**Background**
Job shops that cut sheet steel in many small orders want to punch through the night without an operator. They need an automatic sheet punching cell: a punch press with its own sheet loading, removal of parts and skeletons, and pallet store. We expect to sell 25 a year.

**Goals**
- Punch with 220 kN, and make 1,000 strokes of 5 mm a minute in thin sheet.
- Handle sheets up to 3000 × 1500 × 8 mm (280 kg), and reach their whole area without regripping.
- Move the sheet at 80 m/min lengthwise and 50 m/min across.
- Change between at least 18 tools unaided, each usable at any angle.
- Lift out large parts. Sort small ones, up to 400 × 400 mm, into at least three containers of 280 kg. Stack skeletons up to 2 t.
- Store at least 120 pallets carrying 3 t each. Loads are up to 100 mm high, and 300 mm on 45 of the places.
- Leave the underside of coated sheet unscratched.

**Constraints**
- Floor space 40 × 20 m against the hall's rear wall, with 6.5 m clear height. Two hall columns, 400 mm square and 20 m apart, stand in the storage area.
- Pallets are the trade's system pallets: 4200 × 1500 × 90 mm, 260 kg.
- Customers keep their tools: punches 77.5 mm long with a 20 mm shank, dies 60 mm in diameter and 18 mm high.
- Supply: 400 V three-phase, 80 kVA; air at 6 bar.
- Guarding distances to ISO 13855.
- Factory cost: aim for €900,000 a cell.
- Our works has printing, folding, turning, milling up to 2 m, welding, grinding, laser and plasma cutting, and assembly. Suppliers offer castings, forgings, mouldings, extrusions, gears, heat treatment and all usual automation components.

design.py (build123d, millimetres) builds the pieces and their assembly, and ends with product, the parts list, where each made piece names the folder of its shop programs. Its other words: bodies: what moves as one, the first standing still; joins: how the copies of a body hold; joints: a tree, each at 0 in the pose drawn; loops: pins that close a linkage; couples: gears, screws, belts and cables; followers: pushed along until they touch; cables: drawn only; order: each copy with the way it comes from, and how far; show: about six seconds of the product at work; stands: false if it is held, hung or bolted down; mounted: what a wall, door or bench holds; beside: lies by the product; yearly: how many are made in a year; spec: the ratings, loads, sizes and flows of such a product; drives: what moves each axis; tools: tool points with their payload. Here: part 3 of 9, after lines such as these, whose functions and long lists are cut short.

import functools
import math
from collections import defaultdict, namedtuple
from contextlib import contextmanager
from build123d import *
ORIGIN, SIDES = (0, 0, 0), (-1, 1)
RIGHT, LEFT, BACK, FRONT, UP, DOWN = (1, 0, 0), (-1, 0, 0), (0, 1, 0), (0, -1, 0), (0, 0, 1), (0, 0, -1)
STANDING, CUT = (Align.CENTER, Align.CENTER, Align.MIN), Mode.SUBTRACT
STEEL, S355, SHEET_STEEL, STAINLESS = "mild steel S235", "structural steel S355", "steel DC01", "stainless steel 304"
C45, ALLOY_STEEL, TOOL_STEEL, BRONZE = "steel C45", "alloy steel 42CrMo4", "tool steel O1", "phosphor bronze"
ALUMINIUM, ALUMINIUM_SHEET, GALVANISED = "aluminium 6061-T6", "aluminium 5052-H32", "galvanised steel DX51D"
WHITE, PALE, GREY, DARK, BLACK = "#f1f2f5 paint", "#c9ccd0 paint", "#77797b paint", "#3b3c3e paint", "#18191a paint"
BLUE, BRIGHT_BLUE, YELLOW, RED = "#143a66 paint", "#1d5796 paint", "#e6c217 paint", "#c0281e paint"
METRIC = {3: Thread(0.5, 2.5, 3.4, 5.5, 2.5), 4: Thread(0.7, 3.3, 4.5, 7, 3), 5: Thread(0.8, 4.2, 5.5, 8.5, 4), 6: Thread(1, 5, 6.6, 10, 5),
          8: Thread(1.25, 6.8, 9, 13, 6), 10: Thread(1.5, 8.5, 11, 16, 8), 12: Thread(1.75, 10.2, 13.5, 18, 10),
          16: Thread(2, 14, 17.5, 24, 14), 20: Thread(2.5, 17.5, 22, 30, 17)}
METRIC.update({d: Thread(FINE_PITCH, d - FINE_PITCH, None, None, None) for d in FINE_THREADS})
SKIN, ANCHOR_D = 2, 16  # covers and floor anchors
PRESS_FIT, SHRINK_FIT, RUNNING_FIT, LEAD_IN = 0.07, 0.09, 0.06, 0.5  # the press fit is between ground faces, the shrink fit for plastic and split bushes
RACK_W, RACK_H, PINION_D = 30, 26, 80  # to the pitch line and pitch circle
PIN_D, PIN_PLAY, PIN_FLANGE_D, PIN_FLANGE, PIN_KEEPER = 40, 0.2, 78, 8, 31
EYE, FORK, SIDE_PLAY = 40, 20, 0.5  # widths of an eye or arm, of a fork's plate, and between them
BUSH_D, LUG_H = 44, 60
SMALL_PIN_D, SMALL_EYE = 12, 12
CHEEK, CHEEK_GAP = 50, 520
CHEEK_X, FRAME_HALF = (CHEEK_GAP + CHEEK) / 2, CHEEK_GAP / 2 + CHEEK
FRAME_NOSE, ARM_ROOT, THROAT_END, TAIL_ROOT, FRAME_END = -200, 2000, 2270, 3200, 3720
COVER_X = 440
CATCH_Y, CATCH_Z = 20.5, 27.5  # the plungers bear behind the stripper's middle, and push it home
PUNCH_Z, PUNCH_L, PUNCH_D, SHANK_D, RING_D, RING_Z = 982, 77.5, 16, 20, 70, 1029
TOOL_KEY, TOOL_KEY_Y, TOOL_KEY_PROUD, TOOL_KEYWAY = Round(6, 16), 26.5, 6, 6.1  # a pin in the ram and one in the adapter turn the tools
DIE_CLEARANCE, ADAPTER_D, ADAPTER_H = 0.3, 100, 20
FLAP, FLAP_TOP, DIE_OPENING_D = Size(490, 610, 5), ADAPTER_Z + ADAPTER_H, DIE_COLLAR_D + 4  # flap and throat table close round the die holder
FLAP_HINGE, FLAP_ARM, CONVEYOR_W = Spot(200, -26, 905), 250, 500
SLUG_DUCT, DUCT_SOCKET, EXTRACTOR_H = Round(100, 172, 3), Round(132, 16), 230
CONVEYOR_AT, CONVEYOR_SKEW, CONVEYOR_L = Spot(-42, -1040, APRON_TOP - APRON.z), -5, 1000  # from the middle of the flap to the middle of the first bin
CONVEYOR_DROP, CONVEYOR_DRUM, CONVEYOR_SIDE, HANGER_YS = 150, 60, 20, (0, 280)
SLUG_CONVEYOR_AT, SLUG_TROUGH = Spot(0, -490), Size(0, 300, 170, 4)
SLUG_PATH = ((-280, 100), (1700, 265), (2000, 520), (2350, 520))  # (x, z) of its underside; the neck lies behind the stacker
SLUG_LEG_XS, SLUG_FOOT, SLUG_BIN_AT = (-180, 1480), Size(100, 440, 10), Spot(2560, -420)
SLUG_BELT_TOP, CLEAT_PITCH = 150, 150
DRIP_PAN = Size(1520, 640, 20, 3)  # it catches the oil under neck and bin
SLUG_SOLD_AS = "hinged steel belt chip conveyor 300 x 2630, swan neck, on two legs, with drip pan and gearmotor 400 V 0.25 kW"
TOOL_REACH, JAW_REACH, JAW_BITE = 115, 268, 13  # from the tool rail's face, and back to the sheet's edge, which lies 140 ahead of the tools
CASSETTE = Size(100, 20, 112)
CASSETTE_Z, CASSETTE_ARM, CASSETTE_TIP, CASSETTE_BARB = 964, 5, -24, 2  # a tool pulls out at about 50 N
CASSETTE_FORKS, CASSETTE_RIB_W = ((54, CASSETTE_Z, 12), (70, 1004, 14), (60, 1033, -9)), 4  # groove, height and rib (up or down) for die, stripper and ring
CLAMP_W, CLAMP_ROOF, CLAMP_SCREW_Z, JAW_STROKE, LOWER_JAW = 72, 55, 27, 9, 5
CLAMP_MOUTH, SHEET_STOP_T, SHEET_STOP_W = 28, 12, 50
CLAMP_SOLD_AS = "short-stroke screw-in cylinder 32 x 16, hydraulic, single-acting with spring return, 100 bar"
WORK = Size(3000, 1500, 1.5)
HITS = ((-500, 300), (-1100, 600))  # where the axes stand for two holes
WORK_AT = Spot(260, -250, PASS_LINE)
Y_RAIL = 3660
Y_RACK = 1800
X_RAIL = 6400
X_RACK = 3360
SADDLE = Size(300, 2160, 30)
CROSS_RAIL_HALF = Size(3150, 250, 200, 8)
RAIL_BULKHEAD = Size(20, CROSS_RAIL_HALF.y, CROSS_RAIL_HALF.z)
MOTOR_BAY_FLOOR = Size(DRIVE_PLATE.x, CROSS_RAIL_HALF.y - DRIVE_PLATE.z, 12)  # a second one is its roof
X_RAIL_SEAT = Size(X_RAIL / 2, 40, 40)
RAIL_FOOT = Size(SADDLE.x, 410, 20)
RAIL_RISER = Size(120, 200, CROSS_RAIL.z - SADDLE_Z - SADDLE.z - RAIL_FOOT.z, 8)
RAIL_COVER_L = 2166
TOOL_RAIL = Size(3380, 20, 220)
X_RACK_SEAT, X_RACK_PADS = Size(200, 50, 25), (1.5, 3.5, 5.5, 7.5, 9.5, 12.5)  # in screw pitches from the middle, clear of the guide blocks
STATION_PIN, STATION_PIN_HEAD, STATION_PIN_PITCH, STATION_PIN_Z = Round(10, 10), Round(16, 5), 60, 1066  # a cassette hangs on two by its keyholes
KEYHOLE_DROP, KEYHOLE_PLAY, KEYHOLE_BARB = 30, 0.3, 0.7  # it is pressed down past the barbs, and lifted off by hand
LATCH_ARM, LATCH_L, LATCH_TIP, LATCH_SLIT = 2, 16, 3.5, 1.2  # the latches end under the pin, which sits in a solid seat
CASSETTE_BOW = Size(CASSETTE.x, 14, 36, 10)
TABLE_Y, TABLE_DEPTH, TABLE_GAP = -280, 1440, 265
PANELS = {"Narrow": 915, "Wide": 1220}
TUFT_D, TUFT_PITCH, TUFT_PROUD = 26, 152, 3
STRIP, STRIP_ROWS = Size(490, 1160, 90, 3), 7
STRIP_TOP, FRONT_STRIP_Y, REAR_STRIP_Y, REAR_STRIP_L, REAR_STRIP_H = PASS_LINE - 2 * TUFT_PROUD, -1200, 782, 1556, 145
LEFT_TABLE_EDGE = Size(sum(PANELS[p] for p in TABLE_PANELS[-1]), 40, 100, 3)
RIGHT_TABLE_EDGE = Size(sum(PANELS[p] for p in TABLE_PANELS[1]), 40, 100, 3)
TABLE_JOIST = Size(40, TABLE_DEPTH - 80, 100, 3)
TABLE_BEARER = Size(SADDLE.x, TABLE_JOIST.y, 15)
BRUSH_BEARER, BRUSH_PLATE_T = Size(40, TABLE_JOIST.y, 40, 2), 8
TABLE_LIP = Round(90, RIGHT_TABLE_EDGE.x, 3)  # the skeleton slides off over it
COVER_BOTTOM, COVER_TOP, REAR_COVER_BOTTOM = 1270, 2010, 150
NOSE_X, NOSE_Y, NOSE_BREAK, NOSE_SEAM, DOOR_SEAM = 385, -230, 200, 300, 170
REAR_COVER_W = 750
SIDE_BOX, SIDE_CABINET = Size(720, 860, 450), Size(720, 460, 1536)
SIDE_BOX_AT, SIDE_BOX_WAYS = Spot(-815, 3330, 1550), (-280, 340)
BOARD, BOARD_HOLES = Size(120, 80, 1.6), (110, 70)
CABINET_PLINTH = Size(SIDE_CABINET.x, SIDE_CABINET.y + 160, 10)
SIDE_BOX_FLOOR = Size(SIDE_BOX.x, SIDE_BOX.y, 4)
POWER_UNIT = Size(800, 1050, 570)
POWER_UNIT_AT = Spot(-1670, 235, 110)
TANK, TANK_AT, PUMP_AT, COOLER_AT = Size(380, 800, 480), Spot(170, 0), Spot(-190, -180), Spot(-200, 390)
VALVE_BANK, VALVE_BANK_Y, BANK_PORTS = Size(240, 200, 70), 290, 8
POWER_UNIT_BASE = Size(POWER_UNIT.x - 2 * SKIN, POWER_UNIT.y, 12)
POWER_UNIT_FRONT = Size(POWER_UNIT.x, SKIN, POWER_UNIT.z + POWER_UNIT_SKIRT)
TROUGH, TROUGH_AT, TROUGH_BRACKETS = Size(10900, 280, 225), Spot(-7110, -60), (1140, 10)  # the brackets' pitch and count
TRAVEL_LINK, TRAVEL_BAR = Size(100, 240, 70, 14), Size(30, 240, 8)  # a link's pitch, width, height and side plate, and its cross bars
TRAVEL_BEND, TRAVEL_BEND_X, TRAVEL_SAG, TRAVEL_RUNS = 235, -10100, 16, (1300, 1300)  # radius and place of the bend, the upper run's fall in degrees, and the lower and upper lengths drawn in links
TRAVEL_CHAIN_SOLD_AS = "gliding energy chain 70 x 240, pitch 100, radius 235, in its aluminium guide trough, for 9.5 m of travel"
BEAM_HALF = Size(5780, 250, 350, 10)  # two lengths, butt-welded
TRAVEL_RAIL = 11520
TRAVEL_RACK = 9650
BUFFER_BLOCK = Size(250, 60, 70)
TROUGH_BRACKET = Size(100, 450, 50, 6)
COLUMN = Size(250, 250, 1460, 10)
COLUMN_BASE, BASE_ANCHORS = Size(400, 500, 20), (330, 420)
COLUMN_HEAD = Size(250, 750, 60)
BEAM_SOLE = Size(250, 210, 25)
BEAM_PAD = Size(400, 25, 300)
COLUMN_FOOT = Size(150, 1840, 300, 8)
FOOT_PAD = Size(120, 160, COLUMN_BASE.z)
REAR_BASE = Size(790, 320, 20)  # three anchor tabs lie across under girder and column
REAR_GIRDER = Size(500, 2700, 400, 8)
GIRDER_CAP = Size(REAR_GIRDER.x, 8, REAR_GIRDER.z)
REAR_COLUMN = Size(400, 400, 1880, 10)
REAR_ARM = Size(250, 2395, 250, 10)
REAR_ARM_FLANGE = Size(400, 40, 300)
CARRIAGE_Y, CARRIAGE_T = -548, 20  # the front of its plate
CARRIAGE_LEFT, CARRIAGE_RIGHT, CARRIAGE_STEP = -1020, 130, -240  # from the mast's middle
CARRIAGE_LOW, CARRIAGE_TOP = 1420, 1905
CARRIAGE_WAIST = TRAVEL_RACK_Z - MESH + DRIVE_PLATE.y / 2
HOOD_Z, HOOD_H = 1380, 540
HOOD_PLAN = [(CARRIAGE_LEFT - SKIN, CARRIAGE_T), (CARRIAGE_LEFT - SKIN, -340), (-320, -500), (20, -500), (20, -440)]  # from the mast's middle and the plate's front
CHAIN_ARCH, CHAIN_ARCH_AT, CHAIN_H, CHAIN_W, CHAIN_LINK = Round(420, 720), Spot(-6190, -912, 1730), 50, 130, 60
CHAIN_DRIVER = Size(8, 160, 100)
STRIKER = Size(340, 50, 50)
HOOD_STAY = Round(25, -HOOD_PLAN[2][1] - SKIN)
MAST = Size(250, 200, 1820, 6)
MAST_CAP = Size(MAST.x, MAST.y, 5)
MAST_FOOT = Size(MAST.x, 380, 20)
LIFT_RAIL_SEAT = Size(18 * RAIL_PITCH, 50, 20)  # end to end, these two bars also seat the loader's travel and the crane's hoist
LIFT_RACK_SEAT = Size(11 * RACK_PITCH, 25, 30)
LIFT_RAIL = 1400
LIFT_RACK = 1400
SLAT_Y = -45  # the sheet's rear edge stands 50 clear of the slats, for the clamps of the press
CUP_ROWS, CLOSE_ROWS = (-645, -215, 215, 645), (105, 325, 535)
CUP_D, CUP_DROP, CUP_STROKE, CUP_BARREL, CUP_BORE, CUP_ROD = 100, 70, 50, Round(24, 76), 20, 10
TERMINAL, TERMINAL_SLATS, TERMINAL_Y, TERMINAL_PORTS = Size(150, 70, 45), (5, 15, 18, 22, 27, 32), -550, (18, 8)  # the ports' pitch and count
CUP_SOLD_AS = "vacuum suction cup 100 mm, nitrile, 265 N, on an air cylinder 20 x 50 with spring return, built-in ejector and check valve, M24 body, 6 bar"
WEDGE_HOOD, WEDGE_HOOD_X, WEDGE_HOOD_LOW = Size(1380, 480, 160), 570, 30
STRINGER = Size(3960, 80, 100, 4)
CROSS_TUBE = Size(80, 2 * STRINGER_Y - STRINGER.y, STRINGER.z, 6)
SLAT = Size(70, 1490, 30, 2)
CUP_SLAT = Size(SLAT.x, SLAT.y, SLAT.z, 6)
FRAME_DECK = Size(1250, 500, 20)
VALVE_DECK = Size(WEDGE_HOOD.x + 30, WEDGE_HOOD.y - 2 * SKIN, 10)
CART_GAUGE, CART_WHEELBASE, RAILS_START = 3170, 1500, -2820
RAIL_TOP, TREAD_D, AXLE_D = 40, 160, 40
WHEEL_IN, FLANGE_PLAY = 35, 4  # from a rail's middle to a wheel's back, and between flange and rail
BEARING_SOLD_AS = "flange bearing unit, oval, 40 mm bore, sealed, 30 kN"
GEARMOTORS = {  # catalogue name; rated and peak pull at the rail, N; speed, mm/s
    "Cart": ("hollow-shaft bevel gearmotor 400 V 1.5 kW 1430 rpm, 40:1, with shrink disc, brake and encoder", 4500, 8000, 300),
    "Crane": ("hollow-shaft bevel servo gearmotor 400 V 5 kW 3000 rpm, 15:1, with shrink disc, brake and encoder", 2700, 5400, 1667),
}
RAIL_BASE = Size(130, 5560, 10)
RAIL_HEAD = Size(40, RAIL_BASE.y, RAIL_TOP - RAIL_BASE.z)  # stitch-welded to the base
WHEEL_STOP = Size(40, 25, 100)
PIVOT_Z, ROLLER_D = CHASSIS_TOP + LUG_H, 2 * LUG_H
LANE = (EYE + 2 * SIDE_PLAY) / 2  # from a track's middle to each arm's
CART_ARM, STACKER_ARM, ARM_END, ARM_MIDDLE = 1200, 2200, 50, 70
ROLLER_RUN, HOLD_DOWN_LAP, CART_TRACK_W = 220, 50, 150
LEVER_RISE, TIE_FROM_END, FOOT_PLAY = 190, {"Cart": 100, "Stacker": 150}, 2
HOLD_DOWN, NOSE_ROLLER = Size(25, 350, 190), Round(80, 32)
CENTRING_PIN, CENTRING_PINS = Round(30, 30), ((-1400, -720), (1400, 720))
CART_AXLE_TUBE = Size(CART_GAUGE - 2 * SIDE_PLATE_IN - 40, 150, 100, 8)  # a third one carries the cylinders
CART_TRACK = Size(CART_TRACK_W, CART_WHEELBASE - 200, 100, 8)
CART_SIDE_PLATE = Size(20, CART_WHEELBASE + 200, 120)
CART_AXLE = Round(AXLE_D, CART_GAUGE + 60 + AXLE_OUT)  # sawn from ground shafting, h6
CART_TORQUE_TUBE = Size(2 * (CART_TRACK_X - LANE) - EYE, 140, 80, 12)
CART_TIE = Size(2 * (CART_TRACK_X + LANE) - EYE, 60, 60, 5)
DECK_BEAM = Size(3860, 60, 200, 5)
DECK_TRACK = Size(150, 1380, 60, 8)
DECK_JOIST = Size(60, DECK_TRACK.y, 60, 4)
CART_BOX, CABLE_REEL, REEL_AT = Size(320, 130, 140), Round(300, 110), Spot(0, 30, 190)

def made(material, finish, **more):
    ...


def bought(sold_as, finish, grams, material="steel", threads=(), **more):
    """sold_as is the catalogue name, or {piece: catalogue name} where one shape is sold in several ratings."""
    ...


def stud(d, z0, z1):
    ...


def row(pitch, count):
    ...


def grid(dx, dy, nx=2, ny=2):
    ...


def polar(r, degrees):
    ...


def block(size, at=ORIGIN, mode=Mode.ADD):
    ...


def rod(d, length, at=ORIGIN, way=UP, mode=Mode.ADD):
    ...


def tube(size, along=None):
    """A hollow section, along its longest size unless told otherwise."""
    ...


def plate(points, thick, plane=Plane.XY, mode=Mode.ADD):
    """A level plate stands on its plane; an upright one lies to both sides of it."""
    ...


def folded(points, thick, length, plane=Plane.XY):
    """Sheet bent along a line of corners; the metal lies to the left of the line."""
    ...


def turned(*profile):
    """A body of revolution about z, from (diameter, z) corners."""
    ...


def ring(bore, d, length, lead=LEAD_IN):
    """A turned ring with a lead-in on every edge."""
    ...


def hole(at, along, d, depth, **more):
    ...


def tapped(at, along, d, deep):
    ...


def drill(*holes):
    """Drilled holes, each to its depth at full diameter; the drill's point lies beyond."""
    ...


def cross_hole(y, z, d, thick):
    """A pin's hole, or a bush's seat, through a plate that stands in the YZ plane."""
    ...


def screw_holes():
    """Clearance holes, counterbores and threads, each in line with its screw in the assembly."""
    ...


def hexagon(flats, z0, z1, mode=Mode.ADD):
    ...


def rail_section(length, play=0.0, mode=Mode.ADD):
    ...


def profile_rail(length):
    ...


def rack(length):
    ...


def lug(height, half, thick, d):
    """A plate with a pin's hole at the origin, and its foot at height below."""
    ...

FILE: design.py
@made(STEEL, "zinc steel")
def make_slug_duct():
    with BuildPart() as piece:
        rod(SLUG_DUCT.d, SLUG_DUCT.z)
        rod(SLUG_DUCT.d - 2 * SLUG_DUCT.wall, SLUG_DUCT.z, mode=CUT)
    return piece.part


@made(STAINLESS, "stainless steel")
def make_flap():
    with BuildPart() as piece:
        block(FLAP)
        rod(DIE_OPENING_D, FLAP.z, (0, FLAP.y / 2, 0), mode=CUT)
    return piece.part


@made(STAINLESS, "stainless steel")
def make_flap_lug():
    with BuildPart() as piece:
        lug(FLAP_TOP - FLAP.z - FLAP_HINGE.z, 26, SMALL_EYE, SMALL_PIN_D)
        screw_holes()
    return piece.part


@bought("belt conveyor 500 x 1000 with side guides and drum motor, 400 V 0.12 kW", BLACK, 36000)
def make_parts_conveyor():
    with BuildPart() as piece:
        run, xs = CONVEYOR_L - CONVEYOR_DRUM, row(CONVEYOR_W + CONVEYOR_SIDE, 2)
        with BuildSketch(Plane.YZ) as belt, Locations((0, -CONVEYOR_DROP)):
            SlotCenterToCenter(run, CONVEYOR_DRUM)
            SlotCenterToCenter(run - CONVEYOR_DRUM, CONVEYOR_DRUM - 6, mode=CUT)
        extrude(belt.sketch, CONVEYOR_W / 2 - 4, both=True)
        rod(CONVEYOR_DRUM - 4, CONVEYOR_W - 4, [(2 - CONVEYOR_W / 2, y, -CONVEYOR_DROP) for y in row(run, 2)], RIGHT)
        rod(20, CONVEYOR_W + 60, [(-CONVEYOR_W / 2 - 30, y, -CONVEYOR_DROP) for y in row(run, 2)], RIGHT)
        block((CONVEYOR_SIDE, CONVEYOR_L - 20, 40), [(x, 0, -CONVEYOR_DROP - 20) for x in xs])
        block((4, CONVEYOR_L - 200, 60), [(x, -80, -CONVEYOR_DROP) for x in xs])
        block((CONVEYOR_SIDE, 60, CONVEYOR_DROP), [(x, y, -CONVEYOR_DROP) for x in xs for y in HANGER_YS])
        screw_holes()
    return piece.part


def slug_band(low, high):
    """The outline between two heights above the slug conveyor's underside."""
    return [(x, z + low) for x, z in SLUG_PATH] + [(x, z + high) for x, z in SLUG_PATH[::-1]]


def slug_floor(x):
    (x0, z0), (x1, z1) = SLUG_PATH[:2]
    return z0 + (z1 - z0) * (x - x0) / (x1 - x0)


@bought(SLUG_SOLD_AS, PALE, 70000)
def make_slug_conveyor():
    with BuildPart() as piece:
        plate(slug_band(0, SLUG_TROUGH.z), SLUG_TROUGH.y, Plane.XZ)
        plate(slug_band(0, 25), SLUG_TROUGH.y + 12, Plane.XZ)
        pan = (SLUG_LEG_XS[-1] + (SLUG_FOOT.x + DRIP_PAN.x) / 2, SLUG_BIN_AT.y - SLUG_CONVEYOR_AT.y)
        block(DRIP_PAN, (*pan, 0))
        block((DRIP_PAN.x - 2 * DRIP_PAN.wall, DRIP_PAN.y - 2 * DRIP_PAN.wall, DRIP_PAN.z), (*pan, DRIP_PAN.wall), CUT)
        for x in SLUG_LEG_XS:
            block(SLUG_FOOT, (x, 0, 0))
            block((40, 40, slug_floor(x) + 10), [(x, y, 0) for y in row(SLUG_TROUGH.y - 80, 2)])
        plate(slug_band(SLUG_TROUGH.wall, SLUG_TROUGH.z + 1), SLUG_TROUGH.y - 2 * SLUG_TROUGH.wall, Plane.XZ, CUT)
        (tail, low), (head, high) = SLUG_PATH[0], SLUG_PATH[-1]
        block((SLUG_TROUGH.wall, *SLUG_TROUGH[1:3]), (tail - SLUG_TROUGH.wall / 2, 0, low))
        block((130, 90, 130), (head - 90, SLUG_TROUGH.y / 2 + 45, high + 30))
        rod(110, 200, (head - 90, SLUG_TROUGH.y / 2 + 90, high + 95), BACK)
        screw_holes()
    return piece.part


@bought(SLUG_SOLD_AS, "blackened steel", 38000)
def make_slug_belt():
    with BuildPart() as piece:
        wide = SLUG_TROUGH.y - 2 * SLUG_TROUGH.wall
        plate(slug_band(SLUG_TROUGH.wall, SLUG_BELT_TOP), wide, Plane.XZ)
        block((6, wide - 20, 16), [(x, 0, slug_floor(x) + SLUG_BELT_TOP - 2) for x in range(SLUG_PATH[0][0] + CLEAT_PITCH, SLUG_PATH[1][0], CLEAT_PITCH)])
    return piece.part


# ---------------------------------------------------------------- pieces: Y axis, cross rail and tool rail

@profile_rail(Y_RAIL)
def make_y_rail():
    with BuildPart() as piece:
        rail_section(Y_RAIL)
        screw_holes()
    return piece.part


@rack(Y_RACK)
def make_y_rack():
    with BuildPart() as piece:
        block((Y_RACK, RACK_H, RACK_W))
        screw_holes()
    return piece.part


@profile_rail(X_RAIL)
def make_x_rail():
    with BuildPart() as piece:
        rail_section(X_RAIL)
        screw_holes()
    return piece.part


@rack(X_RACK)
def make_x_rack():
    with BuildPart() as piece:
        block((X_RACK, RACK_H, RACK_W))
        screw_holes()
    return piece.part


@made(STEEL, GREY)
def make_saddle():
    with BuildPart() as piece:
        block(SADDLE)
        screw_holes()
    return piece.part


@made(STEEL, DARK)
def make_cross_rail_half():
    with BuildPart() as piece:
        tube(CROSS_RAIL_HALF)
        screw_holes()
    return piece.part


@made(STEEL, DARK)
def make_rail_bulkhead():
    with BuildPart() as piece:
        block(RAIL_BULKHEAD)
    return piece.part


@made(STEEL, DARK)
def make_motor_bay_floor():
    with BuildPart() as piece:
        block(MOTOR_BAY_FLOOR)
    return piece.part


@made(STEEL, DARK)
def make_x_rail_seat():
    with BuildPart() as piece:
        block(X_RAIL_SEAT)
        screw_holes()
    return piece.part


@made(STEEL, DARK)
def make_rail_foot():
    with BuildPart() as piece:
        block(RAIL_FOOT)
        screw_holes()
    return piece.part


@made(STEEL, DARK)
def make_rail_riser():
    with BuildPart() as piece:
        tube(RAIL_RISER, "z")
    return piece.part


@made(SHEET_STEEL, BLACK)
def make_rail_cover():
    # Keeps dirt off the X guides.
    with BuildPart() as piece:
        folded([(-243, -28), (-243, 20), (-130, 20), (-110, 0), (110, 0)], SKIN, RAIL_COVER_L - 2, Plane.YZ)
        screw_holes()
    return piece.part


@made(ALUMINIUM, BLACK)
def make_tool_rail():
    with BuildPart() as piece:
        block(TOOL_RAIL)
        screw_holes()
    return piece.part


@made(ALUMINIUM, BLACK)
def make_x_rack_seat():
    with BuildPart() as piece:
        block(X_RACK_SEAT)
        screw_holes()
    return piece.part


@made("PA12", "#2c2d2f plastic")
def make_cassette():
    # Three pairs of spring arms hold die, stripper and alignment ring on the axis. Their ribs keep the sag under 0.4.
    with BuildPart() as piece:
        back, toe = TOOL_REACH - CASSETTE.y, CATCH_Y + 3  # the ribs end behind the stripper's catches
        block(CASSETTE, (0, back + CASSETTE.y / 2, 0))
        for groove, z, rib in CASSETTE_FORKS:
            w, z, mouth = groove / 2 + 10, z - CASSETTE_Z, groove / 2 - CASSETTE_BARB
            plate([(-w, CASSETTE_TIP, 3), (w, CASSETTE_TIP, 3), (w, 40), (CASSETTE.x / 2, back), (-CASSETTE.x / 2, back), (-w, 40)], CASSETTE_ARM, Plane.XY.offset(z))
            rod(groove + 0.3, CASSETTE_ARM, (0, 0, z), mode=CUT)
            plate([(-mouth, 0), (-mouth, -15), (-mouth - 4, CASSETTE_TIP), (mouth + 4, CASSETTE_TIP), (mouth, -15), (mouth, 0)], CASSETTE_ARM, Plane.XY.offset(z), CUT)
            plate([(CASSETTE_TIP, z + CASSETTE_ARM - 1.5), (CASSETTE_TIP + 8, z + CASSETTE_ARM), (CASSETTE_TIP, z + CASSETTE_ARM)], CASSETTE.x, Plane.YZ, CUT)
            block((groove - 16, 60, CASSETTE_ARM), (0, 30, z), CUT)
            root = z + CASSETTE_ARM * (rib > 0)
            for x in row(2 * w - CASSETTE_RIB_W, 2):
                plate([(toe, root), (back, root), (back, root + rib), (toe + 6, root + rib)], CASSETTE_RIB_W, Plane.YZ.offset(x))
        for _, z, _ in CASSETTE_FORKS[::2]:  # tongues keep die and ring clocked
            rod(TOOL_KEY.d - 0.4, CASSETTE_ARM + 2, (0, TOOL_KEY_Y, z - CASSETTE_Z))
            block((TOOL_KEY.d - 0.4, back - TOOL_KEY_Y, CASSETTE_ARM + 2), (0, (back + TOOL_KEY_Y) / 2, z - CASSETTE_Z))
        block((8, 30, CASSETTE_FORKS[-1][1] - CASSETTE_Z), (0, back - 15, 0))
        w, top, bar = CASSETTE_BOW.x / 2, CASSETTE.z + CASSETTE_BOW.z, CASSETTE_BOW.wall
        bow = [(w - bar, top - bar, 8), (w - bar, CASSETTE.z), (w, CASSETTE.z), (w, top, 8 + bar)]
        plate(bow + [(-x, *rest) for x, *rest in bow[::-1]], CASSETTE_BOW.y, Plane.XZ.offset(-back - CASSETTE_BOW.y / 2))
        z, neck, head = STATION_PIN_Z - CASSETTE_Z, STATION_PIN.d + KEYHOLE_PLAY, STATION_PIN_HEAD.d + 1
        lip, deep = STATION_PIN.z - KEYHOLE_PLAY / 2, STATION_PIN.z + STATION_PIN_HEAD.z + 1
        tip, root = z - LATCH_TIP, z - LATCH_TIP - LATCH_L
        a, b, c = neck / 2, neck / 2 + LATCH_ARM, neck / 2 + LATCH_ARM + LATCH_SLIT
        slot = [(a, z - KEYHOLE_DROP), (a, root), (STATION_PIN.d / 2 - KEYHOLE_BARB, tip), (b, tip), (b, root), (c, root), (c, tip + LATCH_SLIT), (a, tip + LATCH_SLIT), (a, z - KEYHOLE_PLAY / 2)]
        for x in row(STATION_PIN_PITCH, 2):
            plate([(x + s * dx, h) for s in SIDES for dx, h in slot[::s]], lip, Plane.XZ.offset(lip / 2 - TOOL_REACH), CUT)
            rod(neck, lip, (x, TOOL_REACH, z - KEYHOLE_PLAY / 2), FRONT, CUT)
            rod(head, deep, (x, TOOL_REACH, z - KEYHOLE_DROP), FRONT, CUT)
            block((head + 1, deep - lip, KEYHOLE_DROP + head), (x, TOOL_REACH - (lip + deep) / 2, z - KEYHOLE_DROP), CUT)
    return piece.part


@bought("headed locating pin 10 x 10 with M8 stud, hardened", "blackened steel", 20, threads=[stud(8, 0, -14)])
def make_station_pin():
    with BuildPart() as piece:
        d, head, top = STATION_PIN.d, STATION_PIN_HEAD.d, STATION_PIN.z + STATION_PIN_HEAD.z
        turned((0, -14), (8, -14), (8, 0), (d, 0), (d, STATION_PIN.z), (head, STATION_PIN.z), (head, top - 1), (head - 2, top), (0, top))
        hexagon(5, top - 3, top, CUT)
    return piece.part


@made(ALLOY_STEEL, "steel")
def make_clamp_body():
    # The lower jaw's face is z = 0, and the back is y = 0.
    with BuildPart() as piece:
        tip, brow, throat = -JAW_REACH - 10, -JAW_REACH - 22, JAW_BITE + SHEET_STOP_T - JAW_REACH
        plate([(0, 7), (0, 135), (-45, 135), (-125, CLAMP_ROOF, 12), (brow, CLAMP_ROOF), (brow, CLAMP_MOUTH), (throat, CLAMP_MOUTH, 11), (throat, 0, 11),
               (tip, 0), (tip, -2), (tip + 10, -LOWER_JAW), (-110, -LOWER_JAW), (-90, 7, 12)], CLAMP_W, Plane.YZ)
        drill(tapped((0, -JAW_REACH, CLAMP_ROOF), DOWN, 24, 36) | {"depth": 42})
        screw_holes()
    return piece.part


@made(TOOL_STEEL, "blackened steel")
def make_sheet_stop():
    # It fills the clamp's round throat; its hardened, upright face is the sheet's datum.
    with BuildPart() as piece:
        top = CLAMP_MOUTH - 0.2
        plate([(0, 0), (SHEET_STOP_T, 0, 11.5), (SHEET_STOP_T, top, 11.5), (0, top)], SHEET_STOP_W, Plane.YZ)
        screw_holes()
    return piece.part


@bought(CLAMP_SOLD_AS, "steel", 600, threads=[stud(24, 0, -24)])
def make_clamp_barrel():
    with BuildPart() as piece:
        turned((12.1, -24), (24, -24), (24, 0), (44, 0), (44, 62), (40, 66), (0, 66), (0, 42), (32, 42), (32, 14), (12.1, 14))
    return piece.part


@bought(CLAMP_SOLD_AS, "chrome", 130, threads=[stud(8, 0, -8)])
def make_clamp_rod():
    with BuildPart() as piece:
        turned((0, -8), (8, -8), (8, 0), (12, 0), (12, 58), (31.9, 58), (31.9, 70), (0, 70))
    return piece.part

@made(TOOL_STEEL, "blackened steel")
def make_clamp_jaw():
    # Its narrow rim bites the sheet.
    with BuildPart() as piece:
        turned((0, 0), (18, 0), (24, 3), (24, 11), (22, 12), (0, 12))
        drill(tapped((0, 0, 12), DOWN, 8, 15))
    return piece.part


@bought("galvanised steel sheet 3000 x 1500 x 1.5", "#a9bac6 paint", 53000, prop=True)
def make_work_sheet():
    with BuildPart() as piece:
        block(WORK)
        rod(PUNCH_D + DIE_CLEARANCE, WORK.z, [(-WORK_AT.x - x, -WORK_AT.y - y, 0) for x, y in HITS], mode=CUT)
    return piece.part


# ---------------------------------------------------------------- pieces: tables

def tufts(width, depth):
    """Staggered rows of brush inserts."""
    rows = row(TUFT_PITCH, int(depth / TUFT_PITCH))
    return [(x, y) for k, y in enumerate(rows) for x in row(TUFT_PITCH, int(width / TUFT_PITCH) - k % 2)]


def strip_tufts():
    """One row of a centre table; every other row lies the other way round."""
    return [x + TUFT_PITCH / 8 for x in row(TUFT_PITCH / 2, 4)]


def table_panel(width):
    block((width, TABLE_DEPTH, SKIN))
    rod(TUFT_D, SKIN, [(x, y, 0) for x, y in tufts(width, TABLE_DEPTH)], mode=CUT)


def brush_plate(width, depth, sheet):
    """A plate under the table's skin, whose inserts stand up through its holes."""
    block((width - 100, depth - 100, BRUSH_PLATE_T), (0, 0, -BRUSH_PLATE_T))
    rod(TUFT_D - 4, sheet + TUFT_PROUD, [(x, y, 0) for x, y in tufts(width, depth)])


def channel(width, height, thick, length, plane=Plane.XZ):
    """Sheet folded to a U that opens downward; its top is z = 0."""
    folded([(width / 2, -height), (width / 2, 0), (-width / 2, 0), (-width / 2, -height)], thick, length, plane)


def centre_strip(length, height):
    channel(STRIP.x, height, STRIP.wall, length)
    rod(TUFT_D, STRIP.wall, [((-1) ** k * x, y, 0) for k, y in enumerate(row(TUFT_PITCH, STRIP_ROWS)) for x in strip_tufts()], DOWN, CUT)


@made(STAINLESS, "stainless steel")
def make_left_table_edge():
    with BuildPart() as piece:
        tube(LEFT_TABLE_EDGE)
        screw_holes()
    return piece.part


@made(STAINLESS, "stainless steel")
def make_right_table_edge():
    with BuildPart() as piece:
        tube(RIGHT_TABLE_EDGE)
        screw_holes()
    return piece.part


@made(STAINLESS, "stainless steel")
def make_table_joist():
    with BuildPart() as piece:
        tube(TABLE_JOIST)
    return piece.part


@made(STAINLESS, "stainless steel")
def make_brush_bearer():
    with BuildPart() as piece:
        tube(BRUSH_BEARER)
    return piece.part


@made(STAINLESS, "stainless steel")
def make_table_bearer():
    with BuildPart() as piece:
        block(TABLE_BEARER)
        screw_holes()
    return piece.part


@made(STAINLESS, "stainless steel")
def make_table_lip():
    with BuildPart() as piece:
        rod(TABLE_LIP.d, TABLE_LIP.z)
        rod(TABLE_LIP.d - 2 * TABLE_LIP.wall, TABLE_LIP.z, mode=CUT)
    return piece.part


@bought("ribbed plug for a tube 90 x 3", "black plastic", 35, "HDPE")
def make_tube_plug():
    with BuildPart() as piece:
        d = TABLE_LIP.d - 2 * TABLE_LIP.wall + SHRINK_FIT
        turned((0, 0), (d - 6, 0), (d - 6, -18), (d - 2, -18), (d, -16), (d, 0), (TABLE_LIP.d, 0), (TABLE_LIP.d - 4, 4), (0, 4))
    return piece.part


@made(STAINLESS, "stainless steel")
def make_table_bracket():
    with BuildPart() as piece:
        plate([(0, 0), (0, -145), (750, -145), (1450, -15), (1450, 0)], 8, Plane.XZ)
    return piece.part


@made(STAINLESS, "stainless steel")
def make_narrow_table_panel():
    with BuildPart() as piece:
        table_panel(PANELS["Narrow"])
        screw_holes()
    return piece.part


@made(STAINLESS, "stainless steel")
def make_wide_table_panel():
    with BuildPart() as piece:
        table_panel(PANELS["Wide"])
        screw_holes()
    return piece.part


@bought("brush insert plate 815 x 1340, nylon tufts", "#55524e plastic", 8000, "PP")
def make_narrow_brush_plate():
    with BuildPart() as piece:
        brush_plate(PANELS["Narrow"], TABLE_DEPTH, SKIN)
        screw_holes()
    return piece.part


@bought("brush insert plate 1120 x 1340, nylon tufts", "#55524e plastic", 11000, "PP")
def make_wide_brush_plate():
    with BuildPart() as piece:
        brush_plate(PANELS["Wide"], TABLE_DEPTH, SKIN)
        screw_holes()
    return piece.part


@bought("brush insert plate 390 x 140, nylon tufts", "#55524e plastic", 410, "PP")
def make_centre_brush_plate():
    with BuildPart() as piece:
        block((STRIP.x - 100, TUFT_PITCH - 12, BRUSH_PLATE_T), (0, 0, -BRUSH_PLATE_T))
        rod(TUFT_D - 4, STRIP.wall + TUFT_PROUD, [(x, 0, 0) for x in strip_tufts()])
        screw_holes()
    return piece.part


@made(STAINLESS, "stainless steel")
def make_front_table():
    with BuildPart() as piece:
        centre_strip(STRIP.y, STRIP.z)
        folded([(-STRIP.y / 2, 0), (-STRIP.y / 2 - 10, 0), (-STRIP.y / 2 - 10, -STRIP.z)], STRIP.wall, STRIP.x - 16, Plane.YZ)
        screw_holes()
    return piece.part


@made(STAINLESS, "stainless steel")
def make_throat_table():
    with BuildPart() as piece:
        centre_strip(REAR_STRIP_L, REAR_STRIP_H)
        rod(DIE_OPENING_D, STRIP.wall, (0, -REAR_STRIP_Y, 0), DOWN, CUT)
        screw_holes()
    return piece.part


# ---------------------------------------------------------------- pieces: covers and side box of the press

def corner_sheet(size):
    """Two walls of a box; a second copy, turned half round, closes it."""
    folded([(-size.x / 2, size.y / 2 - SKIN), (-size.x / 2, -size.y / 2), (size.x / 2, -size.y / 2)], SKIN, size.z)


@made(SHEET_STEEL, WHITE)
def make_white_nose():
    with BuildPart() as piece:
        folded([(-COVER_X, NOSE_SEAM), (-COVER_X, NOSE_BREAK), (-NOSE_X, NOSE_Y), (DOOR_SEAM - 1, NOSE_Y), (DOOR_SEAM - 1, NOSE_Y + 25)], SKIN, COVER_TOP - COVER_BOTTOM)
        screw_holes()
    return piece.part


@made(SHEET_STEEL, BLUE)
def make_blue_nose():
    # The service door over the punch's rotation drive.
    with BuildPart() as piece:
        folded([(DOOR_SEAM + 1, NOSE_Y + 25), (DOOR_SEAM + 1, NOSE_Y), (NOSE_X, NOSE_Y), (COVER_X, NOSE_BREAK), (COVER_X, NOSE_SEAM)], SKIN, COVER_TOP - COVER_BOTTOM)
        screw_holes()
    return piece.part


@made(SHEET_STEEL, BLUE)
def make_blue_nose_lid():
    with BuildPart() as piece:
        plate([(DOOR_SEAM + 1, NOSE_Y), (NOSE_X, NOSE_Y), (COVER_X, NOSE_BREAK), (COVER_X, NOSE_SEAM), (FRAME_HALF, NOSE_SEAM), (CHEEK_GAP / 2, -80)], SKIN)
    return piece.part


@made(SHEET_STEEL, PALE)
def make_chin():
    with BuildPart() as piece:
        folded([(0, 30), (0, -4), (42, -52)], SKIN, 2 * NOSE_X - 20, Plane.YZ)
        block((24, 10, 34), (DOOR_SEAM, 0, -1), CUT)
    return piece.part


@made(SHEET_STEEL, WHITE)
def make_arm_cover():
    with BuildPart() as piece:
        high = COVER_TOP - COVER_BOTTOM
        folded([(-120, 0), (0, 0), (0, high), (-120, high)], SKIN, THROAT_END - NOSE_SEAM - 4, Plane.XZ)
        screw_holes()
    return piece.part


@made(SHEET_STEEL, WHITE)
def make_rear_cover():
    with BuildPart() as piece:
        half = REAR_COVER_W / 2 - 2
        folded([(-120, -half), (0, -half), (0, half), (-120, half)], SKIN, COVER_TOP - REAR_COVER_BOTTOM)
        screw_holes()
    return piece.part


@made(STEEL, WHITE)
def make_cabinet_plinth():
    with BuildPart() as piece:
        block(CABINET_PLINTH)
        screw_holes()
    return piece.part


@made(SHEET_STEEL, WHITE)
def make_cabinet_wall():
    with BuildPart() as piece:
        corner_sheet(SIDE_CABINET)
        block((400, 10, 80), (0, -SIDE_CABINET.y / 2, 40), CUT)  # cable inlet
    return piece.part


@made(STEEL, WHITE)
def make_side_box_floor():
    with BuildPart() as piece:
        block(SIDE_BOX_FLOOR)
        block((400, 120, SIDE_BOX_FLOOR.z), [(0, y, 0) for y in SIDE_BOX_WAYS], CUT)  # cables come up at the back and drop to the cross rail
        screw_holes()
    return piece.part


@made(SHEET_STEEL, WHITE)
def make_side_box_wall():
    with BuildPart() as piece:
        corner_sheet(SIDE_BOX)
        block((18, 10, 40), [(x, -SIDE_BOX.y / 2, 50) for x in row(28, 22)], CUT)  # vents
    return piece.part


@made("FR4", "green plastic")
def make_valve_board():
    # Eight 24 V valve outputs on an RS-485 line.
    with BuildPart() as piece:
        block(BOARD)
        rod(3.2, BOARD.z, [(x, y, 0) for x, y in grid(*BOARD_HOLES)], mode=CUT)
    return piece.part


@bought("hexagon standoff M3 x 10, male and female", "brass", 2, "brass", threads=[stud(3, 0, -5)])
def make_board_standoff():
    with BuildPart() as piece:
        hexagon(5.5, 0, 10)
        rod(3, 5, way=DOWN)
        drill(tapped((0, 0, 10), DOWN, 3, 6))
    return piece.part


@bought("valve island, 8 solenoid valves 24 V 1.5 W, with air service unit", DARK, 4200, "aluminium")
def make_valve_island():
    with BuildPart() as piece:
        block((260, 120, 10))
        block((22, 110, 90), [(x, 0, 10) for x in row(25, 8)])
        screw_holes()
    return piece.part


@bought("terminal box 230 x 400 x 200 with heavy-duty sockets", WHITE, 7000)
def make_terminal_box():
    with BuildPart() as piece:
        block((230, 400, 200), (115, 0, 0))
        block((6, 680, 60), (3, 0, -30))
        screw_holes()
    return piece.part


# ---------------------------------------------------------------- pieces: hydraulic unit

@made(STEEL, GREY)
def make_power_unit_base():
    with BuildPart() as piece:
        block(POWER_UNIT_BASE)
        screw_holes()
    return piece.part


@bought("anti-vibration machine foot 100 x 98, M12 stud", "black rubber", 900, threads=[stud(12, 0, POWER_UNIT_BASE.z - 1)])
def make_rubber_mount():
    with BuildPart() as piece:
        floor, top = POWER_UNIT_BASE.z - POWER_UNIT_AT.z, POWER_UNIT_BASE.z - 1
        turned((0, floor), (100, floor), (100, floor + 30), (50, floor + 45), (50, 0), (12, 0), (12, top), (0, top))
    return piece.part


@made(SHEET_STEEL, DARK)
def make_power_unit_hood():
    with BuildPart() as piece:
        channel(POWER_UNIT.x, POWER_UNIT_FRONT.z, SKIN, POWER_UNIT.y)
        block((10, 380, 16), [(POWER_UNIT.x / 2, y, z - 300) for y, z in grid(440, 45, 2, 9)], CUT)  # cooling air comes in here, and leaves by the open back
        screw_holes()
    return piece.part


@made(SHEET_STEEL, DARK)
def make_power_unit_front():
    # A plain hatch; filler, filter and pump lie behind it.
    with BuildPart() as piece:
        block(POWER_UNIT_FRONT)
        screw_holes()
    return piece.part


@bought("hydraulic tank 120 l with filter, level and temperature switches", DARK, 150000)
def make_oil_tank():
    with BuildPart() as piece:
        block((TANK.x, TANK.y + 100, 8))
        block(TANK)
        rod(70, 40, (0, -250, TANK.z))
        screw_holes()
    return piece.part


@bought("tank-top valve bank, five solenoid valves 24 V 20 W, with reducers for 80, 100 and 200 bar", BLACK, 16000)
def make_valve_bank():
    with BuildPart() as piece:
        block(VALVE_BANK._replace(z=40))
        block((36, 140, VALVE_BANK.z), [(x, 0, 0) for x in row(46, 5)])
        screw_holes()
    return piece.part


@bought("double gear pump, 90 l/min to 80 bar and 20 l/min to 250 bar, with unloading and relief valves, on a motor 400 V 15 kW", BRIGHT_BLUE, 115000)
def make_pump_set():
    with BuildPart() as piece:
        block((340, 300, 17))
        block((160, 240, 50))
        rod(260, 440, (0, -260, 170), BACK)
        rod(150, 220, (0, 180, 170), BACK)
        block((120, 120, 70), (0, 0, 280))
        screw_holes()
    return piece.part


@bought("oil cooler with fan and circulating pump, 400 V 0.55 kW", BLACK, 18000)
def make_oil_cooler():
    with BuildPart() as piece:
        block((340, 200, 8))
        block((340, 90, 400))
        rod(300, 40, (0, 45, 220), BACK)
        screw_holes()
    return piece.part


# ---------------------------------------------------------------- pieces: loader beam and its supports

@made(STEEL, WHITE)
def make_beam_half():
    with BuildPart() as piece:
        tube(BEAM_HALF)
        screw_holes()
    return piece.part


@profile_rail(TRAVEL_RAIL)
def make_travel_rail():
    with BuildPart() as piece:
        rail_section(TRAVEL_RAIL)
        screw_holes()
    return piece.part


@rack(TRAVEL_RACK)
def make_travel_rack():
    with BuildPart() as piece:
        block((TRAVEL_RACK, RACK_H, RACK_W))
        screw_holes()
    return piece.part


@made(STEEL, BLACK)
def make_buffer_block():
    with BuildPart() as piece:
        block(BUFFER_BLOCK)
        screw_holes()
    return piece.part


@bought("elastomer buffer 50 x 40, M10 stud", "black rubber", 130, "rubber NR", threads=[stud(10, 0, -16)])
def make_buffer():
    with BuildPart() as piece:
        turned((0, -16), (10, -16), (10, 0), (50, 0), (50, 36), (42, 40), (0, 40))
    return piece.part


@made(STEEL, WHITE)
def make_trough_bracket():
    with BuildPart() as piece:
        tube(TROUGH_BRACKET)
        screw_holes()
    return piece.part


@bought(TRAVEL_CHAIN_SOLD_AS, "#d9dbdc paint", 43000, "aluminium")
def make_trough():
    with BuildPart() as piece:
        channel(TROUGH.y, TROUGH.z, SKIN, TROUGH.x, Plane.YZ)
        screw_holes()
    return piece.part


def travel_chain_pins():
    """The (x, z) of the links' pins, from the middle of the bend: lower run, bend and falling upper run."""
    pitch, turn = TRAVEL_LINK.x, 180 + TRAVEL_SAG
    count = round(math.radians(turn) * TRAVEL_BEND / pitch)
    bend = [polar(TRAVEL_BEND, 270 - turn * k / count) for k in range(count + 1)]
    fall = [polar(s, -TRAVEL_SAG) for s in range(pitch, TRAVEL_RUNS[1] + 1, pitch)]
    return [(x, -TRAVEL_BEND) for x in range(TRAVEL_RUNS[0], 0, -pitch)] + bend + [(bend[-1][0] + x, bend[-1][1] + z) for x, z in fall]


@bought(TRAVEL_CHAIN_SOLD_AS, "#5a5044 plastic", 21000, "PA6-GF30")
def make_travel_chain():
    with BuildPart() as piece:
        pins, (pitch, wide, high, cheek) = travel_chain_pins(), TRAVEL_LINK
        links = [Pos((a[0] + b[0]) / 2, 0, (a[1] + b[1]) / 2) * Rot(0, -math.degrees(math.atan2(b[1] - a[1], b[0] - a[0])), 0) for a, b in zip(pins, pins[1:])]
        sides = row(wide - cheek, 2)
        rod(high - 6, cheek - 6, [(x, y - cheek / 2 + 3, z) for x, z in pins for y in sides], BACK)
        block((pitch - 26, cheek, high), [link * Pos(0, y, -high / 2) for link in links for y in sides])
        block(TRAVEL_BAR, [link * Pos(0, 0, z - TRAVEL_BAR.z / 2) for link in links for z in row(high - TRAVEL_BAR.z, 2)])
    return piece.part


@made(STEEL, RED)
def make_lifting_eye():
    with BuildPart() as piece:
        lug(40, 50, 20, 32)
    return piece.part


@made(STEEL, WHITE)
def make_column():
    with BuildPart() as piece:
        tube(COLUMN)
    return piece.part


@made(STEEL, WHITE)
def make_column_base():
    with BuildPart() as piece:
        block(COLUMN_BASE)
        screw_holes()
    return piece.part


@made(STEEL, WHITE)
def make_column_head():
    with BuildPart() as piece:
        block(COLUMN_HEAD)
        screw_holes()
    return piece.part


@made(STEEL, WHITE)
def make_beam_sole():
    with BuildPart() as piece:
        block(BEAM_SOLE)
        screw_holes()
    return piece.part


@made(STEEL, WHITE)
def make_beam_pad():
    with BuildPart() as piece:
        block(BEAM_PAD)
        screw_holes()
    return piece.part


@made(STEEL, WHITE)
def make_column_foot():
    with BuildPart() as piece:
        tube(COLUMN_FOOT)
        drill(*(hole((0, 90 - COLUMN_FOOT.y / 2, z), way, 50, 10) for z, way in ((COLUMN_FOOT.z, DOWN), (0, UP))))  # for the anchor and its socket
    return piece.part


@made(STEEL, WHITE)
def make_foot_pad():
    with BuildPart() as piece:
        block(FOOT_PAD)
        screw_holes()
    return piece.part


@made(STEEL, WHITE)
def make_column_rib():
    with BuildPart() as piece:
        plate([(0, 0), (120, 0), (120, 200), (20, 1200), (0, 1200)], 12, Plane.YZ)
    return piece.part


@made(STEEL, WHITE)
def make_column_gusset():
    with BuildPart() as piece:
        plate([(0, 0), (70, 0), (70, 30), (15, 250), (0, 250)], 12, Plane.XZ)
    return piece.part


@made(STEEL, PALE)
def make_rear_base():
    with BuildPart() as piece:
        block(REAR_BASE)
        screw_holes()
    return piece.part


@made(STEEL, PALE)
def make_rear_girder():
    with BuildPart() as piece:
        tube(REAR_GIRDER)
    return piece.part


@made(STEEL, PALE)
def make_girder_cap():
    with BuildPart() as piece:
        block(GIRDER_CAP)
    return piece.part


@made(STEEL, WHITE)
def make_rear_column():
    with BuildPart() as piece:
        tube(REAR_COLUMN)
    return piece.part


@made(STEEL, WHITE)
def make_rear_arm():
    with BuildPart() as piece:
        tube(REAR_ARM)
    return piece.part


@made(STEEL, WHITE)
def make_rear_arm_flange():
    with BuildPart() as piece:
        block(REAR_ARM_FLANGE)
        screw_holes()
    return piece.part


# ---------------------------------------------------------------- pieces: loader carriage and mast

@made(STEEL, WHITE)
def make_carriage_plate():
    with BuildPart() as piece:
        plate([(CARRIAGE_LEFT, CARRIAGE_WAIST), (CARRIAGE_STEP, CARRIAGE_WAIST, 20), (CARRIAGE_STEP, CARRIAGE_LOW), (CARRIAGE_RIGHT, CARRIAGE_LOW),
               (CARRIAGE_RIGHT, CARRIAGE_TOP), (CARRIAGE_LEFT, CARRIAGE_TOP)], CARRIAGE_T, Plane((0, 0, -CARRIAGE_LOW), RIGHT, FRONT))
        screw_holes()
    return piece.part


@made(STEEL, WHITE)
def make_striker():
    with BuildPart() as piece:
        block(STRIKER)
    return piece.part


@made(STEEL, WHITE)
def make_hood_stay():
    with BuildPart() as piece:
        rod(HOOD_STAY.d, HOOD_STAY.z)
        screw_holes()
    return piece.part


@made(SHEET_STEEL, WHITE)
def make_carriage_hood():
    with BuildPart() as piece:
        folded(HOOD_PLAN, SKIN, HOOD_H)
        screw_holes()
    return piece.part


@made(SHEET_STEEL, WHITE)
def make_carriage_lid():
    with BuildPart() as piece:
        plate([*HOOD_PLAN[:2], (-620, -432), (-620, CARRIAGE_T)], SKIN)
    return piece.part


@made(STEEL, DARK)
def make_chain_arm():
    # Reaches over the beam and draws the energy chain along its trough.
    with BuildPart() as piece:
        folded([(0, -75), (0, 220), (240, 385), (560, 385)], 6, 160, Plane.YZ)
        screw_holes()
    return piece.part


@made(STEEL, DARK)
def make_chain_anchor():
    with BuildPart() as piece:
        plate([(0, 0), (0, 60), (-430, 60), (-430, -40), (-300, -40), (-260, 0)], 8, Plane.YZ)
        screw_holes()
    return piece.part


@made(STEEL, WHITE)
def make_chain_driver():
    with BuildPart() as piece:
        block(CHAIN_DRIVER)
        rod(METRIC[6].clear, CHAIN_DRIVER.x, [(-CHAIN_DRIVER.x / 2, y - 16, 70) for y in row(90, 2)], RIGHT, CUT)
    return piece.part


@bought("energy chain 50 x 130, radius 185, 34 links", "#2a2a2c plastic", 4200, "PA6-GF30")
def make_lift_chain():
    with BuildPart() as piece:
        r, leg = CHAIN_ARCH.d / 2, CHAIN_ARCH.z
        arch = lambda a, b: [(-a, 0), (-a, leg + a, a - 1), (a, leg + a, a - 1), (a, 0), (b, 0), (b, leg + b, b - 1), (-b, leg + b, b - 1), (-b, 0)]
        plate(arch(r, r - CHAIN_H), CHAIN_W, Plane.XZ)
        plate(arch(r - 8, r - CHAIN_H + 6), CHAIN_W - 20, Plane.XZ, CUT)
        block((20, CHAIN_W - 20, 12), [(s * r, 0, z) for s in SIDES for z in range(3 * CHAIN_LINK, leg + 1, CHAIN_LINK)], CUT)
        block((CHAIN_H / 4, CHAIN_W - 20, 20), [Pos(0, 0, leg) * Rot(0, a, 0) * Pos(0, 0, r - 10) for a in row(18, 9)], CUT)
        screw_holes()
    return piece.part


@made(STEEL, WHITE)
def make_mast():
    with BuildPart() as piece:
        tube(MAST)
    return piece.part


@made(STEEL, WHITE)
def make_mast_cap():
    with BuildPart() as piece:
        block(MAST_CAP)
    return piece.part


@made(STEEL, DARK)
def make_mast_foot():
    with BuildPart() as piece:
        block(MAST_FOOT)
        screw_holes()
    return piece.part


@made(STEEL, WHITE)
def make_lift_rail_seat():
    with BuildPart() as piece:
        block(LIFT_RAIL_SEAT)
        screw_holes()
    return piece.part


@made(STEEL, WHITE)
def make_lift_rack_seat():
    with BuildPart() as piece:
        block(LIFT_RACK_SEAT)
        screw_holes()
    return piece.part


@profile_rail(LIFT_RAIL)
def make_lift_rail():
    with BuildPart() as piece:
        rail_section(LIFT_RAIL)
        screw_holes()
    return piece.part


@rack(LIFT_RACK)
def make_lift_rack():
    with BuildPart() as piece:
        block((LIFT_RACK, RACK_H, RACK_W))
        screw_holes()
    return piece.part


# ---------------------------------------------------------------- pieces: suction frame

@made(ALUMINIUM, BRIGHT_BLUE)
def make_stringer():
    with BuildPart() as piece:
        tube(STRINGER)
    return piece.part


@made(ALUMINIUM, BRIGHT_BLUE)
def make_cross_tube():
    with BuildPart() as piece:
        tube(CROSS_TUBE)
        screw_holes()
    return piece.part


@made(ALUMINIUM, BRIGHT_BLUE)
def make_slat():
    with BuildPart() as piece:
        tube(SLAT)
    return piece.part


@made(ALUMINIUM, BRIGHT_BLUE)
def make_cup_slat():
    with BuildPart() as piece:
        tube(CUP_SLAT)
        drill(*(tapped((0, y - SLAT_Y, 0), UP, CUP_BARREL.d, CUP_SLAT.z + 5) for y in CUP_ROWS + CLOSE_ROWS))
        screw_holes()
    return piece.part


@made(ALUMINIUM, BLUE)
def make_frame_deck():
    with BuildPart() as piece:
        block(FRAME_DECK)
        screw_holes()
    return piece.part


@made(ALUMINIUM_SHEET, BRIGHT_BLUE)
def make_valve_deck():
    with BuildPart() as piece:
        block(VALVE_DECK)
        screw_holes()
    return piece.part


@made(ALUMINIUM_SHEET, BRIGHT_BLUE)
def make_valve_hood_side():
    with BuildPart() as piece:
        plate([(0, 0), (WEDGE_HOOD.x, 0), (WEDGE_HOOD.x, WEDGE_HOOD_LOW), (200, WEDGE_HOOD.z), (0, WEDGE_HOOD.z)], SKIN, Plane.XZ)
        screw_holes()
    return piece.part


@made(ALUMINIUM_SHEET, BRIGHT_BLUE)
def make_valve_hood_top():
    with BuildPart() as piece:
        folded([(WEDGE_HOOD.x, WEDGE_HOOD_LOW), (200, WEDGE_HOOD.z), (0, WEDGE_HOOD.z)], SKIN, VALVE_DECK.y, Plane.XZ)
    return piece.part


@bought(CUP_SOLD_AS, "#26384f paint", 110, "aluminium", threads=[stud(CUP_BARREL.d, 0, CUP_SLAT.z + 6)])
def make_cup_stem():
    with BuildPart() as piece:
        d, top, gland = CUP_BARREL.d, CUP_BARREL.z, CUP_ROD + 0.1
        turned((gland, -3), (d + 6, -3), (d + 6, 0), (d, 0), (d, CUP_SLAT.z + 6), (d - 2, CUP_SLAT.z + 7), (d - 2, top), (0, top), (0, top - 10), (CUP_BORE, top - 10), (CUP_BORE, 4), (gland, 4))
    return piece.part


@bought(CUP_SOLD_AS, "#cfccc2 rubber", 120, "nitrile rubber")
def make_suction_cup():
    # Cup, rod and piston, as they hang when lowered.
    with BuildPart() as piece:
        turned((0, 8 - CUP_DROP), (66, 8 - CUP_DROP), (CUP_D, -CUP_DROP), (CUP_D, 1.5 - CUP_DROP), (74, 12 - CUP_DROP), (24, 16 - CUP_DROP), (CUP_ROD, 16 - CUP_DROP),
               (CUP_ROD, 4), (CUP_BORE - 0.1, 4), (CUP_BORE - 0.1, 16), (0, 16))
    return piece.part


@bought("valve terminal, 8 solenoid valves 24 V 1 W with pressure switches, RS-485", BRIGHT_BLUE, 1100, "aluminium")
def make_cup_valves():
    with BuildPart() as piece:
        block((200, 110, 8))
        block(TERMINAL)
        screw_holes()
    return piece.part


@bought("double-sheet sensor with peeling unit, 24 V", BRIGHT_BLUE, 6000, "aluminium")
def make_sheet_sensor():
    with BuildPart() as piece:
        block((74, 300, 200), (43, 0, -85))
        block((8, 380, 60), (4, 0, 20))
        screw_holes()
    return piece.part


# ---------------------------------------------------------------- pieces: floor rails and running gear

def gearmotors(part):
    return {f"{kind} gearmotor {part}": sold[0] for kind, sold in GEARMOTORS.items()}


@made(STEEL, "#b3a993 paint")
def make_rail_base():
    with BuildPart() as piece:
        block(RAIL_BASE)
        screw_holes()
    return piece.part


@made(STEEL, "steel")
def make_rail_head():
    with BuildPart() as piece:
        block(RAIL_HEAD)
    return piece.part


@made(STEEL, DARK)
def make_wheel_stop():
    with BuildPart() as piece:
        block(WHEEL_STOP)
    return piece.part


@made(C45, "steel")
def make_rail_wheel():
    # The flange is at z = 0; a spring pin through the hub takes the torque.
    with BuildPart() as piece:
        flange = WHEEL_IN - RAIL_HEAD.x / 2 - FLANGE_PLAY
        turned((AXLE_D + 2, 0), (TREAD_D + 24, 0), (TREAD_D + 24, flange - 3), (TREAD_D + 16, flange), (TREAD_D, flange), (TREAD_D, 60), (TREAD_D - 4, 62), (70, 62), (70, 88),
               (68, 89), (AXLE_D + 2, 89), (AXLE_D + 0.05, 88), (AXLE_D + 0.05, 1))
        drill(hole((35, 0, 75), LEFT, 12, 72))
    return piece.part


@bought("spring pin ISO 8752 12 x 70", "blackened steel", 36, "spring steel")
def make_wheel_pin():
    with BuildPart() as piece:
        ring(7.5, 12.04, 70)
    return piece.part


@bought(BEARING_SOLD_AS, BLUE, 1100, "cast iron")
def make_bearing_housing():
    with BuildPart() as piece:
        plate([(-86, -16), (0, -56, 48), (86, -16), (86, 16), (0, 56, 48), (-86, 16)], 14)
        rod(92, 36)
        rod(60.1, 36, mode=CUT)
        screw_holes()
    return piece.part


@bought(BEARING_SOLD_AS, "steel", 550)
def make_bearing_insert():
    with BuildPart() as piece:
        ring(AXLE_D - 0.02, 60, 48)
    return piece.part


@bought(gearmotors("case"), BRIGHT_BLUE, 27000)
def make_gearmotor_case():
    with BuildPart() as piece:
        block((190, 150, 110))
        block((370, 80, 12), (270, 0, 0))
        rod(130, 300, (95, 8, 80), RIGHT)
        block((90, 50, 80), (260, 90, 40))
        rod(60.1, 110, mode=CUT)
        screw_holes()
    return piece.part


@bought(gearmotors("shaft"), "steel", 1300)
def make_gearmotor_shaft():
    with BuildPart() as piece:
        ring(AXLE_D - 0.02, 60, 110)
    return piece.part


# ---------------------------------------------------------------- pieces: scissor lifts

def scissor_arm(length):
    a, b = ARM_END, ARM_MIDDLE
    plate([(-a, -a, a - 5), (length / 2, -b), (length + a, -a, a - 5), (length + a, a, a - 5), (length / 2, b), (-a, a, a - 5)], EYE, Plane.YZ)
    for k, d in enumerate((BUSH_D, BUSH_D, PIN_D)):
        cross_hole(k * length / 2, 0, d, EYE)


def axle_holes(wheelbase):
    for y in row(wheelbase, 2):
        cross_hole(y, CART_SIDE_PLATE.z / 2, AXLE_D + 5, CART_SIDE_PLATE.x)


@made(S355, BLUE)
def make_cart_inner_arm():
    with BuildPart() as piece:
        scissor_arm(CART_ARM)
        screw_holes()
    return piece.part


@made(S355, BLACK)
def make_stacker_inner_arm():
    with BuildPart() as piece:
        scissor_arm(STACKER_ARM)
        screw_holes()
    return piece.part


@made(S355, BLACK)
def make_lift_lever():
    with BuildPart() as piece:
        lug(LEVER_RISE - CART_TORQUE_TUBE.z / 2, 55, FORK, PIN_D)
        screw_holes()
    return piece.part


@made(C45, "steel")
def make_roller():
    with BuildPart() as piece:
        ring(BUSH_D, ROLLER_D, 2 * LANE, 1)
    return piece.part


@bought("needle yoke roller 40 x 80 x 32, sealed, 33 kN", "ground steel", 880, "bearing steel")
def make_nose_roller():
    with BuildPart() as piece:
        ring(PIN_D, NOSE_ROLLER.d, NOSE_ROLLER.z, 1)
    return piece.part


@made(S355, BLACK)
def make_hold_down():
    with BuildPart() as piece:
        half = HOLD_DOWN.y / 2
        side = [(half - 32, 0), (half - 32, HOLD_DOWN_LAP), (half, HOLD_DOWN_LAP + 32), (half, HOLD_DOWN.z)]  # cut back, so that a wheel comes off past it
        plate(side + [(-y, z) for y, z in side[::-1]], HOLD_DOWN.x, Plane.YZ)
        with BuildSketch(Plane.YZ) as slot:
            with Locations((0, HOLD_DOWN_LAP + LUG_H)):
                SlotCenterToCenter(ROLLER_RUN, NOSE_ROLLER.d + 0.3)
        extrude(slot.sketch, HOLD_DOWN.x, both=True, mode=CUT)
        screw_holes()
    return piece.part


@bought("hydraulic power pack 400 V 2.2 kW, 200 bar, with tank, relief valve and lowering valve", BLACK, 32000)
def make_power_pack():
    with BuildPart() as piece:
        block((440, 100, 8))
        block((380, 220, 130), (0, 0, 8))
        screw_holes()
    return piece.part


# ---------------------------------------------------------------- pieces: carts

@made(STEEL, BLUE)
def make_cart_axle_tube():
    with BuildPart() as piece:
        tube(CART_AXLE_TUBE)
        screw_holes()
    return piece.part


@made(STEEL, BLUE)
def make_cart_track():
    with BuildPart() as piece:
        tube(CART_TRACK)
        screw_holes()
    return piece.part


@made(STEEL, BLUE)
def make_cart_side_plate():
    with BuildPart() as piece:
        block(CART_SIDE_PLATE)
        axle_holes(CART_WHEELBASE)
        screw_holes()
    return piece.part


@made(ALLOY_STEEL, "steel")
def make_cart_axle():
    with BuildPart() as piece:
        rod(CART_AXLE.d, CART_AXLE.z)
        screw_holes()
    return piece.part


@made(S355, BLUE)
def make_cart_torque_tube():
    with BuildPart() as piece:
        tube(CART_TORQUE_TUBE)
    return piece.part


@made(STEEL, BLUE)
def make_cart_tie():
    with BuildPart() as piece:
        tube(CART_TIE)
    return piece.part


@made(STEEL, BLUE)
def make_deck_beam():
    with BuildPart() as piece:
        tube(DECK_BEAM)
        screw_holes()
    return piece.part


@made(STEEL, BLUE)
def make_deck_track():
    with BuildPart() as piece:
        tube(DECK_TRACK)
        screw_holes()
    return piece.part


@made(STEEL, BLUE)
def make_deck_joist():
    with BuildPart() as piece:
        tube(DECK_JOIST)
    return piece.part


@made(STEEL, BLUE)
def make_centring_pin():
    with BuildPart() as piece:
        turned((0, 0), (CENTRING_PIN.d - 8, 0), (CENTRING_PIN.d, 4), (CENTRING_PIN.d, 12), (12, CENTRING_PIN.z), (0, CENTRING_PIN.z))  # the weld lies in the chamfer at its foot
    return piece.part


@bought("drive box 400 V with 1.5 kW inverter, pump contactor, 24 V supply and bus inputs, IP65", BLUE, 7500, "aluminium")
def make_cart_box():
    with BuildPart() as piece:
        block((CART_BOX.x + 60, 100, 8))
        block(CART_BOX, (0, 0, 8))
        screw_holes()
    return piece.part
